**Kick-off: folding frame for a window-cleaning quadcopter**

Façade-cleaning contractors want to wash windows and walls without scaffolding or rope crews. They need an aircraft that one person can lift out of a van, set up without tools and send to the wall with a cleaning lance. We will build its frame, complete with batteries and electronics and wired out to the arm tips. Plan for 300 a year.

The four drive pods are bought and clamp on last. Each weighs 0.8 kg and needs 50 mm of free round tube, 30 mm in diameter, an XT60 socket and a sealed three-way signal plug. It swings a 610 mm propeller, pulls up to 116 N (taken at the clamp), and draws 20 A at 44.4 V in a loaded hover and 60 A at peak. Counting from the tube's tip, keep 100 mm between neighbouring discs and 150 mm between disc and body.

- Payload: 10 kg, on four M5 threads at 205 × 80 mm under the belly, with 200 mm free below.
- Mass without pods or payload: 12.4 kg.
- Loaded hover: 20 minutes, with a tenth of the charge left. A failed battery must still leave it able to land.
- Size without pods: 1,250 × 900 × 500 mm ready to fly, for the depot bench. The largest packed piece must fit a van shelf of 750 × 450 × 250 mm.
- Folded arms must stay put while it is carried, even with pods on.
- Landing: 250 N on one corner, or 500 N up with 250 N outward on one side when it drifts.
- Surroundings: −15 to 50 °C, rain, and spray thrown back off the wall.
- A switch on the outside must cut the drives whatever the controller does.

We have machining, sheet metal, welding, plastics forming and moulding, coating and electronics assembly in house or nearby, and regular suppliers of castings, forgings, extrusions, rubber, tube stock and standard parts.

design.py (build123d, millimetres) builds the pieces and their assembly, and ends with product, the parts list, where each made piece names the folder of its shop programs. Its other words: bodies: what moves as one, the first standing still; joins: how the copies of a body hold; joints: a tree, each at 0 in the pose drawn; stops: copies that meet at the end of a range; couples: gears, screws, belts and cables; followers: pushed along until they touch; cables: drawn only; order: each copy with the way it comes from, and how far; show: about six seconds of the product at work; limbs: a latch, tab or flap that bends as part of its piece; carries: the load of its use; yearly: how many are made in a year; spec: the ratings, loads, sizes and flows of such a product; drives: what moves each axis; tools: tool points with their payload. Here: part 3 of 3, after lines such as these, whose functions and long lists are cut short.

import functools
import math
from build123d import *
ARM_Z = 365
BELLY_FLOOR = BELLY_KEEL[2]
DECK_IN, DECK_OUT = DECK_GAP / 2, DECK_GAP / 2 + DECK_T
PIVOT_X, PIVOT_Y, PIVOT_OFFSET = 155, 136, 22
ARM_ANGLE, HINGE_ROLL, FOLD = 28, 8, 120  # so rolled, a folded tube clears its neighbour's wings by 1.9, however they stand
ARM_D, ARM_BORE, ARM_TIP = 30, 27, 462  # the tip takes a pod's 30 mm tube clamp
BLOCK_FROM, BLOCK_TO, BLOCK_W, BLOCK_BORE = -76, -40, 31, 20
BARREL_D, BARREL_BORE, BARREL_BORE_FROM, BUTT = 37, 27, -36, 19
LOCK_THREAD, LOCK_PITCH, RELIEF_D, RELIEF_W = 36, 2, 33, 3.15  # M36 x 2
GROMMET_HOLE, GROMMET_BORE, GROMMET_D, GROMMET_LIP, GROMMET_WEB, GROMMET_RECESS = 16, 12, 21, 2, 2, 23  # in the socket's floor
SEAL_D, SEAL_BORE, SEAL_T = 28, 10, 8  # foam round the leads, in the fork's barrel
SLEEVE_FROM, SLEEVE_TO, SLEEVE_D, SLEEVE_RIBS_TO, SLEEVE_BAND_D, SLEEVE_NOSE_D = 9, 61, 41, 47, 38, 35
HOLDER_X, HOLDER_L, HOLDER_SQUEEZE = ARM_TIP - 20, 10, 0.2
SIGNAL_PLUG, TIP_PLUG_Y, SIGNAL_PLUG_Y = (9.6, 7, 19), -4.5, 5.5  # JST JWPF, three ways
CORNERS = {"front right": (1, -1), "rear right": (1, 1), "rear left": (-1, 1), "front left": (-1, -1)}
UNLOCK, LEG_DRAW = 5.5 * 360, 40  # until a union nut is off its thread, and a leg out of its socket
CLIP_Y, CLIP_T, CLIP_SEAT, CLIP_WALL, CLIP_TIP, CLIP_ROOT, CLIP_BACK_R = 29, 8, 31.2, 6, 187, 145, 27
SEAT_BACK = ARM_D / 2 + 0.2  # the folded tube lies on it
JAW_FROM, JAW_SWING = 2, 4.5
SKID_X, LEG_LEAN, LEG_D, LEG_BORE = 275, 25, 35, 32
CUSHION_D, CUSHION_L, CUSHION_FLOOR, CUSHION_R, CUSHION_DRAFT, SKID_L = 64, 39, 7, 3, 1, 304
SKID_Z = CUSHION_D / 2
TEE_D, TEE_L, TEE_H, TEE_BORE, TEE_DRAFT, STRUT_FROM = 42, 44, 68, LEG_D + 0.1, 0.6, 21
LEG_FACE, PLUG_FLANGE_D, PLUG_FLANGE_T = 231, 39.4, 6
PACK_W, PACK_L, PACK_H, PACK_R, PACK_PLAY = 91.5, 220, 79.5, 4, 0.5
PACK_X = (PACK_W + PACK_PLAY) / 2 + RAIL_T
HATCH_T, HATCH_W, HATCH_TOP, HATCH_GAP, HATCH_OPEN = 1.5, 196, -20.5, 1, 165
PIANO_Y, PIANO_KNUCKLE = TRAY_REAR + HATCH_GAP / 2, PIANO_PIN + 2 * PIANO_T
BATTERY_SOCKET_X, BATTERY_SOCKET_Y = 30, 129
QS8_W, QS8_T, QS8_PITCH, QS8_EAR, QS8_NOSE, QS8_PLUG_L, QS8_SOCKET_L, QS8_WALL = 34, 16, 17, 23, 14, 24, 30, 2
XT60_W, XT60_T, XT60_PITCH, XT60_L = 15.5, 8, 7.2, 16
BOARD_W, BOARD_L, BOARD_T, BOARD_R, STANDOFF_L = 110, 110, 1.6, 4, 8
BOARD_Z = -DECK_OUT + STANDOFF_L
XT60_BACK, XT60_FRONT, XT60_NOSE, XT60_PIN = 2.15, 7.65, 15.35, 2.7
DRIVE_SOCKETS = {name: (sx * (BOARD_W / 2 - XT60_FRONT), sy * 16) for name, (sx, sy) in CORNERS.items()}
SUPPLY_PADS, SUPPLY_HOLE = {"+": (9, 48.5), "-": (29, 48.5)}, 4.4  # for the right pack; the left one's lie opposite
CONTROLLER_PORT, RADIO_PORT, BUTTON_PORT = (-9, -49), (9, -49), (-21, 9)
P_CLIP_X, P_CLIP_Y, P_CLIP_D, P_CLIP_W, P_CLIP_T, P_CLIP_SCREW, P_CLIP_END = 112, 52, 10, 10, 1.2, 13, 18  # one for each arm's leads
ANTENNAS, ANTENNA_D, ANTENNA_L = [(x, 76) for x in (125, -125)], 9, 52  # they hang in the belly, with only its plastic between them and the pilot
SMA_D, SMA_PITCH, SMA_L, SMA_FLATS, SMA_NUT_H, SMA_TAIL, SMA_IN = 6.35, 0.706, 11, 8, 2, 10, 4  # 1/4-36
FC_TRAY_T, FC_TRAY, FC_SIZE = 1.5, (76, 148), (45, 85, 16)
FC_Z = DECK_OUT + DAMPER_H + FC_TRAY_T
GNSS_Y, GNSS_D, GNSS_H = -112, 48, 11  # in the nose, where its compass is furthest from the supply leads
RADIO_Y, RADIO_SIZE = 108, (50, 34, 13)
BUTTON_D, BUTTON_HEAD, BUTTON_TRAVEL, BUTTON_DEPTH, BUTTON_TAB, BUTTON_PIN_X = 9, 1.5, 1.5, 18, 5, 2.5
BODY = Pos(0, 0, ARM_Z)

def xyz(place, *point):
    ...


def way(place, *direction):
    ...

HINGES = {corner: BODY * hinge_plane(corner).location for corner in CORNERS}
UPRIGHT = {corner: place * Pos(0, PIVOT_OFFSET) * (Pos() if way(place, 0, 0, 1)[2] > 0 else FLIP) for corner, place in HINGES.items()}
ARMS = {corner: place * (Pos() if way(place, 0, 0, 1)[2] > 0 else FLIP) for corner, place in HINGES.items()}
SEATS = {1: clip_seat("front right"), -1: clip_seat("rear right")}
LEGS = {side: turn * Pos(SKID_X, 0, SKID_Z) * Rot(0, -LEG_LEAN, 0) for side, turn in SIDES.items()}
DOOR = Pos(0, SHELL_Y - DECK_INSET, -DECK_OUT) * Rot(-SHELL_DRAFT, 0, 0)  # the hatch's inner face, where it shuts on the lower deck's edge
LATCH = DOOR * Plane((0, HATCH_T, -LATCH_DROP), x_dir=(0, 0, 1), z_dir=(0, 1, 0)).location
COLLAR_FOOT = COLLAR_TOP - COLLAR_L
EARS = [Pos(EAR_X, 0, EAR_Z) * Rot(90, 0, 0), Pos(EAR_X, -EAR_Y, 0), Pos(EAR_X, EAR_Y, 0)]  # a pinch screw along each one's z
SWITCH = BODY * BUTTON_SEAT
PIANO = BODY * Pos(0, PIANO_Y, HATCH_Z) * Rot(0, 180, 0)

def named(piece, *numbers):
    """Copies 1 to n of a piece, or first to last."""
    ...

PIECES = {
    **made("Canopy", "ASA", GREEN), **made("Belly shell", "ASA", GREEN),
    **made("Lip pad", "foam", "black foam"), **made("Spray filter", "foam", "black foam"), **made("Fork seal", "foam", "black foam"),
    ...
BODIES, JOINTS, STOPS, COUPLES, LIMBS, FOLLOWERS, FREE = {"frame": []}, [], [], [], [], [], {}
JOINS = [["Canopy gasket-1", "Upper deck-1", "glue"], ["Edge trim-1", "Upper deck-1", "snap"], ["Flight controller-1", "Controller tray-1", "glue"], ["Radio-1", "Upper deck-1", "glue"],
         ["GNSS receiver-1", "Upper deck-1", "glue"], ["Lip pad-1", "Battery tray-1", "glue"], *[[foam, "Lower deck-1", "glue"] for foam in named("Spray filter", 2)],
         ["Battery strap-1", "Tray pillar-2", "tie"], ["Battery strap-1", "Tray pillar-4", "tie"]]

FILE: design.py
# "press" for the nuts and standoffs: they are self-clinching, and the sheet flows into their grooves
for k in (1, 2, 3, 4):
    JOINS += [[f"Canopy nut-{k}", "Upper deck-1", "press"], [f"Board standoff-{k}", "Lower deck-1", "press"], [f"Lead clip nut-{k}", "Lower deck-1", "press"],
              [f"Payload nut-{k}", "Battery tray-1", "press"], [f"Tray nut-{k}", "Battery tray-1", "press"],
              [f"Damper-{k}", "Upper deck-1", "snap"], [f"Damper-{k}", "Controller tray-1", "snap"], [f"Drive socket-{k}", "Power board-1", "solder"],
              [f"Drive plug-{k}", f"Drive socket-{k}", "press"]]  # plugged: the sprung contacts grip
JOINS += [[f"Hatch nut-{k}", "Battery tray-1" if k <= 3 else "Battery hatch-1", "press"] for k in range(1, 7)]
FORKS = named("Right hinge fork", 2) + named("Left hinge fork", 2)
LOWER_DOWELS = {holder: named("Frame dowel", 2 * k - 1, 2 * k) for k, holder in enumerate(FORKS + named("Leg block", 2), 1)}
UPPER_DOWELS = {fork: named("Frame dowel", 2 * k - 1, 2 * k) for k, fork in enumerate(FORKS, len(LOWER_DOWELS) + 1)}
JOINS += [[dowel, holder, "press"] for dowels in (LOWER_DOWELS, UPPER_DOWELS) for holder in dowels for dowel in dowels[holder]]

for k, (corner, (sx, sy)) in enumerate(CORNERS.items(), 1):
    hinge, arm, lock, clip = HINGES[corner], f"{corner} arm", f"{corner} lock.turn", f"Arm clip-{1 if sx > 0 else 2}"
    BODIES[arm] = [f"{piece}-{k}" for piece in ("Arm socket", "Arm grommet", "Arm tube", "Plug holder", "Tip power plug", "Tip signal plug")] + named("Pivot bush", 2 * k - 1, 2 * k)
    BODIES[f"{corner} sleeve"] = [f"Lock sleeve-{k}", f"Sleeve O-ring-{k}"]
    JOINS += [[f"Arm tube-{k}", f"Arm socket-{k}", "glue"], [f"Arm grommet-{k}", f"Arm socket-{k}", "snap"], [f"Fork seal-{k}", FORKS[k - 1], "glue"],
              [f"Plug holder-{k}", f"Arm tube-{k}", "press"], [f"Tip power plug-{k}", f"Plug holder-{k}", "press"], [f"Tip signal plug-{k}", f"Plug holder-{k}", "press"],
              *[[bush, f"Arm socket-{k}", "press"] for bush in named("Pivot bush", 2 * k - 1, 2 * k)]]  # sold oversize, drawn as fitted
    FREE[lock] = UNLOCK
    JOINTS += [{"name": f"{corner} fold", "type": "hinge", "on": "frame", "moves": arm, "at": xyz(hinge, 0, PIVOT_OFFSET, 0), "axis": way(hinge, 0, 0, 1),
                "range": [0, FOLD], "after": {lock: UNLOCK},
                "holds_by": [clip, f"Arm tube-{k}"]},  # the clip holds it folded; open, the sleeve does
               {"name": f"{corner} lock", "type": "turn-slide", "on": arm, "moves": f"{corner} sleeve", "at": xyz(hinge, BUTT, 0, 0), "axis": way(hinge, 1, 0, 0),
                "range": {"turn": [0, UNLOCK], "slide": [0, ARM_TIP - SLEEVE_FROM]}, "comes_out": True}]
    COUPLES += [{"follows": f"{corner} lock.slide", "drive": lock, "ratio": LOCK_PITCH / 360, "between": [f"Lock sleeve-{k}", FORKS[k - 1]]}]
    STOPS += [{"joint": f"{corner} fold", "at": 0, "between": [f"Arm socket-{k}", FORKS[k - 1]]},
              {"joint": f"{corner} fold", "at": FOLD, "between": [f"Arm tube-{k}", clip]},
              {"joint": f"{corner} lock.slide", "at": 0, "between": [f"Lock sleeve-{k}", f"Arm socket-{k}"]}]
    seat_x, seat_z = SEATS[-sy]
    root_z = seat_z - sy * JAW_FROM  # the jaw bends along its whole arc
    low, high = sorted((root_z, seat_z - sy * CLIP_SEAT))
    LIMBS += [{"name": f"{corner} jaw", "of": clip, "box": [[CLIP_ROOT, low, -1], [CLIP_TIP + 1, high, CLIP_T + 1]],
               "at": [sx * (CLIP_ROOT + seat_x - SEAT_BACK) / 2, CLIP_Y, ARM_Z + root_z], "axis": [0, sx * sy, 0], "range": [0, JAW_SWING]}]
    FOLLOWERS += [{"joint": f"{corner} jaw", "between": [f"{corner} jaw", f"Arm tube-{k}"], "toward": -1}]

for k, (side, leg) in enumerate(LEGS.items(), 1):
    cushions = named("Skid cushion", 2 * k - 1, 2 * k)
    BODIES[f"{side} leg"] = [f"{piece}-{k}" for piece in ("Leg plug", "Leg strut", "Skid tee", "Skid tube")] + cushions + named("Tee screw", 3 * k - 2, 3 * k) + named("Tee nut", 3 * k - 2, 3 * k)
    BODIES[f"{side} collar"] = [f"Leg collar-{k}", f"Collar O-ring-{k}"]
    JOINS += [[f"Leg plug-{k}", f"Leg strut-{k}", "glue"], [f"Skid tee-{k}", f"Leg strut-{k}", "glue"], [f"Skid tee-{k}", f"Skid tube-{k}", "clamp"],
              *[[cushion, f"Skid tube-{k}", "glue"] for cushion in cushions],
              [f"Leg dowel-{k}", f"Leg socket-{k}", "press"],
              [f"Battery plug-{k}", f"Battery socket-{k}", "press"]]  # plugged: the sprung contacts grip
    axis = {"at": xyz(leg, 0, 0, LEG_FACE), "axis": way(leg, 0, 0, -1)}
    JOINTS += [{"name": f"{side} leg release", "type": "slide", "on": "frame", "moves": f"{side} leg", **axis, "range": [0, LEG_DRAW],
                "after": {f"{side} leg lock.turn": UNLOCK}, "comes_out": True, "lifted": True, "holds_by": [f"Leg collar-{k}", f"Leg plug-{k}"]},
               {"name": f"{side} leg lock", "type": "turn-slide", "on": f"{side} leg", "moves": f"{side} collar", **axis,
                "range": {"turn": [0, UNLOCK], "slide": [0, LEG_FACE + COLLAR_FOOT - TEE_H]}}]
    COUPLES += [{"follows": f"{side} leg lock.slide", "drive": f"{side} leg lock.turn", "ratio": LOCK_PITCH / 360, "between": [f"Leg collar-{k}", f"Leg socket-{k}"]}]
    STOPS += [{"joint": f"{side} leg release", "at": 0, "between": [f"Leg plug-{k}", f"Leg socket-{k}"]},
              {"joint": f"{side} leg lock.slide", "at": 0, "between": [f"Leg collar-{k}", f"Leg plug-{k}"]}]

BODIES["button"] = ["Arming button-1"]
JOINTS += [{"name": "arming", "type": "slide", "on": "frame", "moves": "button", "at": xyz(SWITCH, 0, 0, 0), "axis": way(SWITCH, 0, 0, -1), "range": [0, BUTTON_TRAVEL]}]

BODIES["hatch"] = ["Battery hatch-1", "Hatch leaf-1", "Latch barrel-1", "Latch nut-1", *named("Hatch screw", 4, 6), *named("Hatch nut", 4, 6)]
BODIES["latch"] = ["Latch wing-1", "Latch cam-1"]
JOINTS += [{"name": "hatch", "type": "hinge", "on": "frame", "moves": "hatch", "at": xyz(PIANO, 0, 0, PIANO_KNUCKLE / 2), "axis": [-1, 0, 0], "range": [0, HATCH_OPEN],
            "after": {"latch": 90}, "holds_by": ["Latch cam-1", "Lower deck-1"]},
           {"name": "latch", "type": "hinge", "on": "hatch", "moves": "latch", "at": xyz(BODY * LATCH, 0, 0, 0), "axis": way(LATCH, 0, 0, 1), "range": [0, 90],
            "holds_by": ["Latch wing-1", "Latch barrel-1"]}]
STOPS += [{"joint": "hatch", "at": 0, "between": ["Battery hatch-1", "Lower deck-1"]}, {"joint": "hatch", "at": HATCH_OPEN, "between": ["Hatch screw-5", "Hatch screw-2"]}]

def put(names, source=(0, 0, 1), travel=40):
    return {"put": [names] if isinstance(names, str) else names, "from": list(source), "travel": travel}


def group(name, steps, source=(0, 0, 1), travel=60):
    return [{"group": name, "steps": steps}, put(f"@{name}", source, travel)]


BELOW, RIGHT, LEFT, FRONT, REAR = (0, 0, -1), (1, 0, 0), (-1, 0, 0), (0, -1, 0), (0, 1, 0)
# Screws that have neither a lock nut nor a locking patch go in with medium threadlocker. Tubes are bonded with epoxy, the units stuck down with foam tape.
ORDER = [{"put": ["Lower deck-1"]}, put(named("Board standoff", 4) + named("Lead clip nut", 4), BELOW), put(named("Pack rail", 5, 6), BELOW), put(named("Pack rail", 7, 8), BELOW),
         put(named("Rail screw", 9, 16), BELOW)]
for k, corner in enumerate(CORNERS, 1):
    fork = FORKS[k - 1]
    ORDER += group(f"fork {k}", [{"put": [fork]}, put(LOWER_DOWELS[fork], BELOW, 10), put(UPPER_DOWELS[fork], travel=10), put(f"Fork seal-{k}", way(HINGES[corner], 1, 0, 0), 60),
                                 put(f"Lug screw-{k}", way(UPRIGHT[corner], 0, 0, 1), 10)])
for k, block in enumerate(named("Leg block", 2), 1):
    ORDER += group(f"leg block {k}", [{"put": [block]}, put(LOWER_DOWELS[block], BELOW, 10)])
ORDER += [put(named("Battery socket", 2) + named("Antenna socket", 2) + named("Lead clip", 4)), put(named("Fork screw", 16) + named("Socket screw", 4) + named("Antenna nut", 2), BELOW),
          put(named("Tray pillar", 4) + named("Antenna", 2), BELOW), put(named("Hanger screw", 4) + named("Lead clip screw", 4)),
          *group("board", [{"put": ["Power board-1"]}, put(named("Drive socket", 4))]), put(named("Board screw", 4)),
          put(named("Drive plug", 2), RIGHT, 12), put(named("Drive plug", 3, 4), LEFT, 12)]
# Each wall gets its posts first, so that they stand square and can't turn
for k, (wall, outward, inward) in enumerate((("Grille-1", FRONT, REAR), ("Rear wall-1", REAR, FRONT)), 1):
    ORDER += group(f"end wall {k}", [{"put": [wall]}, put(named("Wall post", 2 * k - 1, 2 * k), inward), put(named("Wall screw", 4 * k - 3, 4 * k), outward)])
for k, (outward, inward) in enumerate(((RIGHT, LEFT), (LEFT, RIGHT)), 1):
    ORDER += group(f"side wall {k}", [{"put": [f"Side wall-{k}"]}, put(named("Wall post", 2 * k + 3, 2 * k + 4), inward), put(named("Wall screw", 7 + 2 * k, 8 + 2 * k), outward),
                                      put(f"Clip bracket-{k}", outward), put(named("Clip bracket screw", 2 * k - 1, 2 * k), outward),
                                      put(f"Arm clip-{k}", outward), put(f"Clip screw-{k}", FRONT), put(f"Clip nut-{k}", REAR)])
ORDER += [put(named("Post screw", 8), BELOW), put(named("Spray filter", 2))]
for k, corner in enumerate(CORNERS, 1):
    along, up, down = way(HINGES[corner], 1, 0, 0), way(UPRIGHT[corner], 0, 0, 1), way(UPRIGHT[corner], 0, 0, -1)
    plugs = group(f"tip {k}", [{"put": [f"Plug holder-{k}"]}, put([f"Tip power plug-{k}", f"Tip signal plug-{k}"], along, 20)], along)
    arm = [{"put": [f"Arm socket-{k}"]}, put(f"Pivot bush-{2 * k - 1}", up, 10), put(f"Pivot bush-{2 * k}", down, 10), put(f"Arm grommet-{k}", along), put(f"Arm tube-{k}", along), *plugs]
    ORDER += [*group(f"arm {k}", arm, along), put([f"Pivot pin-{k}", f"Stop screw-{k}"], up, 45), put(f"Pivot washer-{k}", down, 15), put(f"Pivot nut-{k}", down, 15),
              *group(f"sleeve {k}", [{"put": [f"Lock sleeve-{k}"]}, put(f"Sleeve O-ring-{k}", along, 10)], along, ARM_TIP)]
AVIONICS = [{"put": ["Upper deck-1"]}, put(named("Canopy nut", 4), BELOW), put("Edge trim-1"), put(named("Damper", 4)), put("Controller tray-1"),
            put(["Flight controller-1", "Radio-1", "GNSS receiver-1"])]
CANOPY = [{"put": ["Canopy-1"]}, put(["Arming switch-1", "Arming button-1"], way(SWITCH, 0, 0, 1)), put("Switch nut-1", way(SWITCH, 0, 0, -1))]
TRAY = [{"put": ["Battery tray-1"]}, put(named("Tray nut", 4) + named("Payload nut", 4) + named("Hatch nut", 3)), put("Lip pad-1", REAR, 5),
        put(named("Pack rail", 2)), put(named("Pack rail", 3, 4)), put(named("Rail screw", 8))]
OUTSIDE, INSIDE = way(LATCH, 0, 0, 1), way(LATCH, 0, 0, -1)
HATCH = [{"put": ["Battery hatch-1"]}, put(named("Hatch nut", 4, 6), travel=10), put(["Latch barrel-1", "Latch wing-1"], OUTSIDE), put("Latch nut-1", INSIDE), put("Latch cam-1", INSIDE),
         put(["Tray leaf-1", "Hatch leaf-1"], BELOW), put(named("Hatch screw", 4, 6), BELOW)]
ORDER += [*group("avionics deck", AVIONICS), put(named("Fork screw", 17, 32) + named("Post screw", 9, 16)), put(named("Front spacer", 2) + named("Rear spacer", 2)),
          put(named("Leg bracket", 2), BELOW), put(named("Leg bracket screw", 8), travel=60),
          *group("tray", TRAY, BELOW), put(named("Tray screw", 8), BELOW), put("Belly shell-1", BELOW, 110), put(named("Belly screw", 4), BELOW)]
for k, leg in enumerate(LEGS.values(), 1):
    down, ahead = way(leg, 0, 0, -1), way(leg, 0, -1, 0)
    ears = [(3 * k - 2 + n, way(leg * ear, 0, 0, 1), way(leg * ear, 0, 0, -1)) for n, ear in enumerate(EARS)]
    collar = group(f"collar {k}", [{"put": [f"Leg collar-{k}"]}, put(f"Collar O-ring-{k}", down, 10)], down, LEG_FACE)
    socket = group(f"leg socket {k}", [{"put": [f"Leg socket-{k}"]}, put(f"Leg dowel-{k}", down, 15), put(f"Key screw-{k}", way(leg, 1, 0, 0), 15)], BELOW)
    steps = [{"put": [f"Leg plug-{k}"]}, put(f"Leg strut-{k}", down, 50), *collar, put(f"Skid tee-{k}", down, 60), put(f"Skid tube-{k}", ahead, 200),
             *[step for n, head, foot in ears for step in (put(f"Tee screw-{n}", head, 20), put(f"Tee nut-{n}", foot, 10))],
             put(f"Skid cushion-{2 * k - 1}", ahead), put(f"Skid cushion-{2 * k}", way(leg, 0, 1, 0))]
    ORDER += [*socket, put(named("Leg screw", 2 * k - 1, 2 * k), travel=30), *group(f"leg {k}", steps, down)]
ORDER += [put(named("Battery pack", 2), REAR, 280), {"put": ["Battery strap-1"], "in_place": "tied"}, put(named("Battery plug", 2), BELOW, QS8_NOSE + 2),
          *group("hatch", HATCH, way(DOOR, 0, 0, -1), 110), put(named("Hatch screw", 3), BELOW), put("Canopy gasket-1"),
          *group("canopy", CANOPY), put(named("Canopy screw", 4))]


def cable(d, colour, *points):
    return {"d": d, "finish": f"{colour} rubber", "through": list(points)}


def on_body(x, y, z, *heading):
    return ["frame", [x, y, ARM_Z + z], list(heading)]


def in_arm(corner, body, x, y, z):
    return [body, xyz(ARMS[corner], x, y, z), way(ARMS[corner], 1, 0, 0)]


def to_tip(corner, aside, up, end_y, end_z):
    """One of an arm's three leads, so far from their middle: through the P-clip, round a loop on the lower deck, through the fork, across the hinge and along the tube.
    The loop has 70 mm of slack; folding draws out 55."""
    (sx, sy), arm, z = CORNERS[corner], f"{corner} arm", P_CLIP_D / 2 + P_CLIP_T - DECK_IN + up
    loop = [(P_CLIP_X, P_CLIP_Y - P_CLIP_W / 2, 0, 1), (P_CLIP_X, P_CLIP_Y + P_CLIP_W / 2, 0, 1), (96, 73, -1, 0), (52, 73, -1, 0), (33, 92, 0, 1)]
    return [*[on_body(sx * x - aside * sy * dy, sy * y + aside * sx * dx, z, sx * dx, sy * dy, 0) for x, y, dx, dy in loop],
            *[in_arm(corner, "frame", x, aside, up) for x in (BLOCK_FROM - 4, BARREL_BORE_FROM + SEAL_T)],
            *[in_arm(corner, arm, x, aside, up) for x in (BUTT - GROMMET_LIP, HOLDER_X - 60)], in_arm(corner, arm, HOLDER_X, end_y, end_z)]


def pack_lead(side, r, pin):
    """From the pack's face round a loop of radius r to its plug, with length enough to unplug it and lay it outside the doorway."""
    x, y, z, bend = PACK_X + 20, BATTERY_SOCKET_Y, LEAD_LOOP_Z, BATTERY_SOCKET_Y - PACK_L / 2
    course = [(x - bend, PACK_L / 2, z + r, 0, 1, 0), (x, y, z + r, 1, 0, 0), (x + r, y, z, 0, 0, -1), (x, y, z - r, -1, 0, 0), (pin + r, y, z - r, -1, 0, 0), (pin, y, z, 0, 0, 1),
              (pin, y, -DECK_OUT - QS8_PLUG_L, 0, 0, 1)]
    return [on_body(side * x, y, z, side * dx, dy, dz) for x, y, z, dx, dy, dz in course]


# Supply rails
#   44.4 V (50.4 V full), 80 A at hover, 130 A in a climb, 240 A peak: two 12S packs in parallel, which are charged as a pair. Each has its own protection, QS8 plug
#     and 8 AWG leads to J1 of the power board, and carries half: 40, 65 and 120 A, of the plug's 110 A continuous and 180 A peak. Either can bring the aircraft down alone.
#   The master switch Q1 to Q4 lies in the packs' return. The latching button in the canopy feeds its gates by J8: released, it cuts the drives and every other load,
#     whatever the controller does. The packs are plugged and the hatch is shut with it released.
#   44.4 V, 20 A at hover and 60 A peak for each drive pod: a 60 A fuse (F3 to F6), J2 to J5, and two 12 AWG wires to the XT60 socket in the arm's tip.
#   5 V 1 A from U1, behind F1, by J6, with the current and voltage signals: the flight controller, and through it the GNSS receiver.
#   12 V 1 A from U2, behind F2, by J7: the radio.
# Signals: the controller's outputs 1 to 4 run to the sealed, latching plug in each tip; radio and GNSS receiver run to its ports, and two coaxial leads from the radio to its antennas.
#   The radio's motor cut stops all four outputs.
# The small leads end in latching plugs. From the P-clip into the tube each arm's three run in one stiff braided sleeve, which guards them at the hinge and pushes them
#   back as the arm opens; those plugs and sleeves are left undrawn
# The canopy sheds the spray from above; walls, filters and fork seals shut the bay between the decks. The battery bay is drained, not watertight, and its packs are splash-proof.
MAIN_D, DRIVE_D, SIGNAL_D, BUTTON_WIRE_D, COAX_D = 6.3, 4.5, 2.4, 1.5, 1.8
BOARD_TOP, FC_PORT, FC_SIDE, FC_END = BOARD_Z + BOARD_T, FC_Z + FC_SIZE[2] / 2, FC_SIZE[0] / 2, FC_SIZE[1] / 2
RADIO_FACE, LEAD_LOOP_Z = RADIO_Y - RADIO_SIZE[1] / 2, -73
CABLES = []
for corner, (sx, sy) in CORNERS.items():
    x, y = DRIVE_SOCKETS[corner]
    for pole, colour in ((1, "red"), (-1, "black")):
        plug = on_body(x + sx * (XT60_FRONT + XT60_L), y + pole * sx * XT60_PITCH / 2, BOARD_TOP + XT60_T / 2, sx, 0, 0)
        CABLES += [cable(DRIVE_D, colour, plug, *to_tip(corner, 0, 2.3 * pole, pole * XT60_PITCH / 2, TIP_PLUG_Y))]
    CABLES += [cable(SIGNAL_D, "white", on_body(sx * FC_SIDE, sy * 10, FC_PORT, sx, 0, 0), on_body(sx * 52, sy * 12, 24, sx, 0, -1), on_body(sx * 88, sy * 20, 4, sx, sy * 0.4, -0.4),
                     *to_tip(corner, 3, 0, 0, SIGNAL_PLUG_Y))]
for side in (1, -1):
    for pole, colour, r, pin in (("+", "red", 26.5, BATTERY_SOCKET_X - QS8_PITCH / 2), ("-", "black", 19.5, BATTERY_SOCKET_X + QS8_PITCH / 2)):
        x, y = SUPPLY_PADS[pole]
        CABLES += [cable(MAIN_D, colour, *pack_lead(side, r, pin)),
                   cable(MAIN_D, colour, on_body(side * pin, BATTERY_SOCKET_Y - QS8_T / 2, 3, 0, -1, 0), on_body(side * x, y + 20, BOARD_TOP + 20, 0, -1, 0), on_body(side * x, y, BOARD_TOP, 0, 0, -1))]
    x, y = ANTENNAS[0]
    CABLES += [cable(COAX_D, "brown", on_body(side * RADIO_SIZE[0] / 2, RADIO_Y, 28, side, 0, 0), on_body(side * 54, 70, 28, 0, -1, 0), on_body(side * 58, 42, 20, side * 0.6, -0.5, -0.7),
                     on_body(side * 85, 42, 12, side, 0.6, 0), on_body(side * (x - 12), y - 10, 8, side, 0.8, -0.2), on_body(side * x, y, SMA_TAIL - DECK_IN, 0, 0, -1))]
CABLES += [
    cable(3, "black", on_body(*CONTROLLER_PORT, BOARD_TOP, 0, 0, 1), on_body(-30, -45, 8, -1, 0.2, 0), on_body(-52, -36, 26, 0, 0.2, 1), on_body(-FC_SIDE, -30, FC_PORT, 1, 0, 0)),
    cable(SIGNAL_D, "red", on_body(*RADIO_PORT, BOARD_TOP, 0, 0, 1), on_body(6, -25, 10, 0, 1, 0), on_body(0, 52, 27, 0, 1, 0), on_body(0, RADIO_FACE, 27, 0, 1, 0)),
    cable(SIGNAL_D, "white", on_body(14, RADIO_FACE, 32, 0, -1, 0), on_body(14, 68, 39, 0, -1, 0.15), on_body(14, FC_END, FC_PORT, 0, -1, 0)),
    cable(SIGNAL_D, "black", on_body(0, GNSS_Y + GNSS_D / 2, 29, 0, 1, 0), on_body(0, -70, 39, 0, 1, 0.3), on_body(0, -FC_END, FC_PORT, 0, 1, 0)),
    *[cable(BUTTON_WIRE_D, colour, ["frame", xyz(SWITCH, side * BUTTON_PIN_X, 0, -BUTTON_DEPTH - BUTTON_TAB), way(SWITCH, 0, 0, -1)], on_body(-12 + 2 * side, 135 + side, 24.5, -1, 0, 0),
            on_body(-50, 131 + side, 28, -1, -0.3, 0), on_body(-95 - side, 100, 30, 0, -1, 0), on_body(-50 - side, 50, 28, 0.5, -1, -0.1), on_body(-34 - side, 24, 10, 0.7, -1, -0.8),
            on_body(BUTTON_PORT[0] - 0.8 * side, BUTTON_PORT[1], BOARD_TOP, 0, 0, -1))
      for side, colour in ((-1, "red"), (1, "black"))],  # long enough to lift the canopy and unplug them
]

UNDONE = {**FREE, "latch": 90, **{f"{side} leg lock.turn": UNLOCK for side in LEGS}}
PACKED = {"hatch": 140, **{f"{corner} fold": FOLD for corner in CORNERS}, **{f"{side} leg release": LEG_DRAW for side in LEGS}}
PEAK_THRUST, LANDING, DRIFT, PAYLOAD_KG = 116, 250, 0.5, 10  # N of one pod, N on one skid's end, and the share of it that acts sideways in a drifting landing
product = {
    "name": "Folding frame of a window-cleaning quadcopter", "yearly": 300,
    "pieces": PIECES, "bodies": BODIES, "joins": JOINS, "joints": JOINTS, "drives": [], "stops": STOPS, "couples": COUPLES, "limbs": LIMBS, "followers": FOLLOWERS, "cables": CABLES, "order": ORDER,
    "tools": [{"on": "Battery tray-1", "at": [0, 0, ARM_Z + BELLY_FLOOR], "payload_kg": PAYLOAD_KG}],
    "carries": [{"on": named("Payload nut", 4), "newtons": round(9.81 * PAYLOAD_KG)}],
    "show": [{"move": UNDONE, "seconds": 1.2}, {"move": PACKED, "seconds": 1.8}, {"move": dict.fromkeys(PACKED, 0), "seconds": 1.8}, {"move": dict.fromkeys(UNDONE, 0), "seconds": 1.2}],
    "spec": {"grams": 12400, "volts": 44.4,
             "loads": [*[{"on": f"Arm tube-{k}", "newtons": PEAK_THRUST, "way": [0, 0, 1], "at": xyz(HINGES[corner], ARM_TIP - 10, 0, 0)} for k, corner in ((1, "front right"), (3, "rear left"))],
                       {"on": "Skid tube-1", "newtons": LANDING, "way": [0, 0, 1], "at": [SKID_X, -SKID_L / 2 + CUSHION_L, SKID_Z]},
                       {"on": "Skid tube-2", "newtons": round(2 * LANDING * math.hypot(1, DRIFT)), "way": [-DRIFT, 0, 1], "at": [-SKID_X, 0, SKID_Z]}]},
}
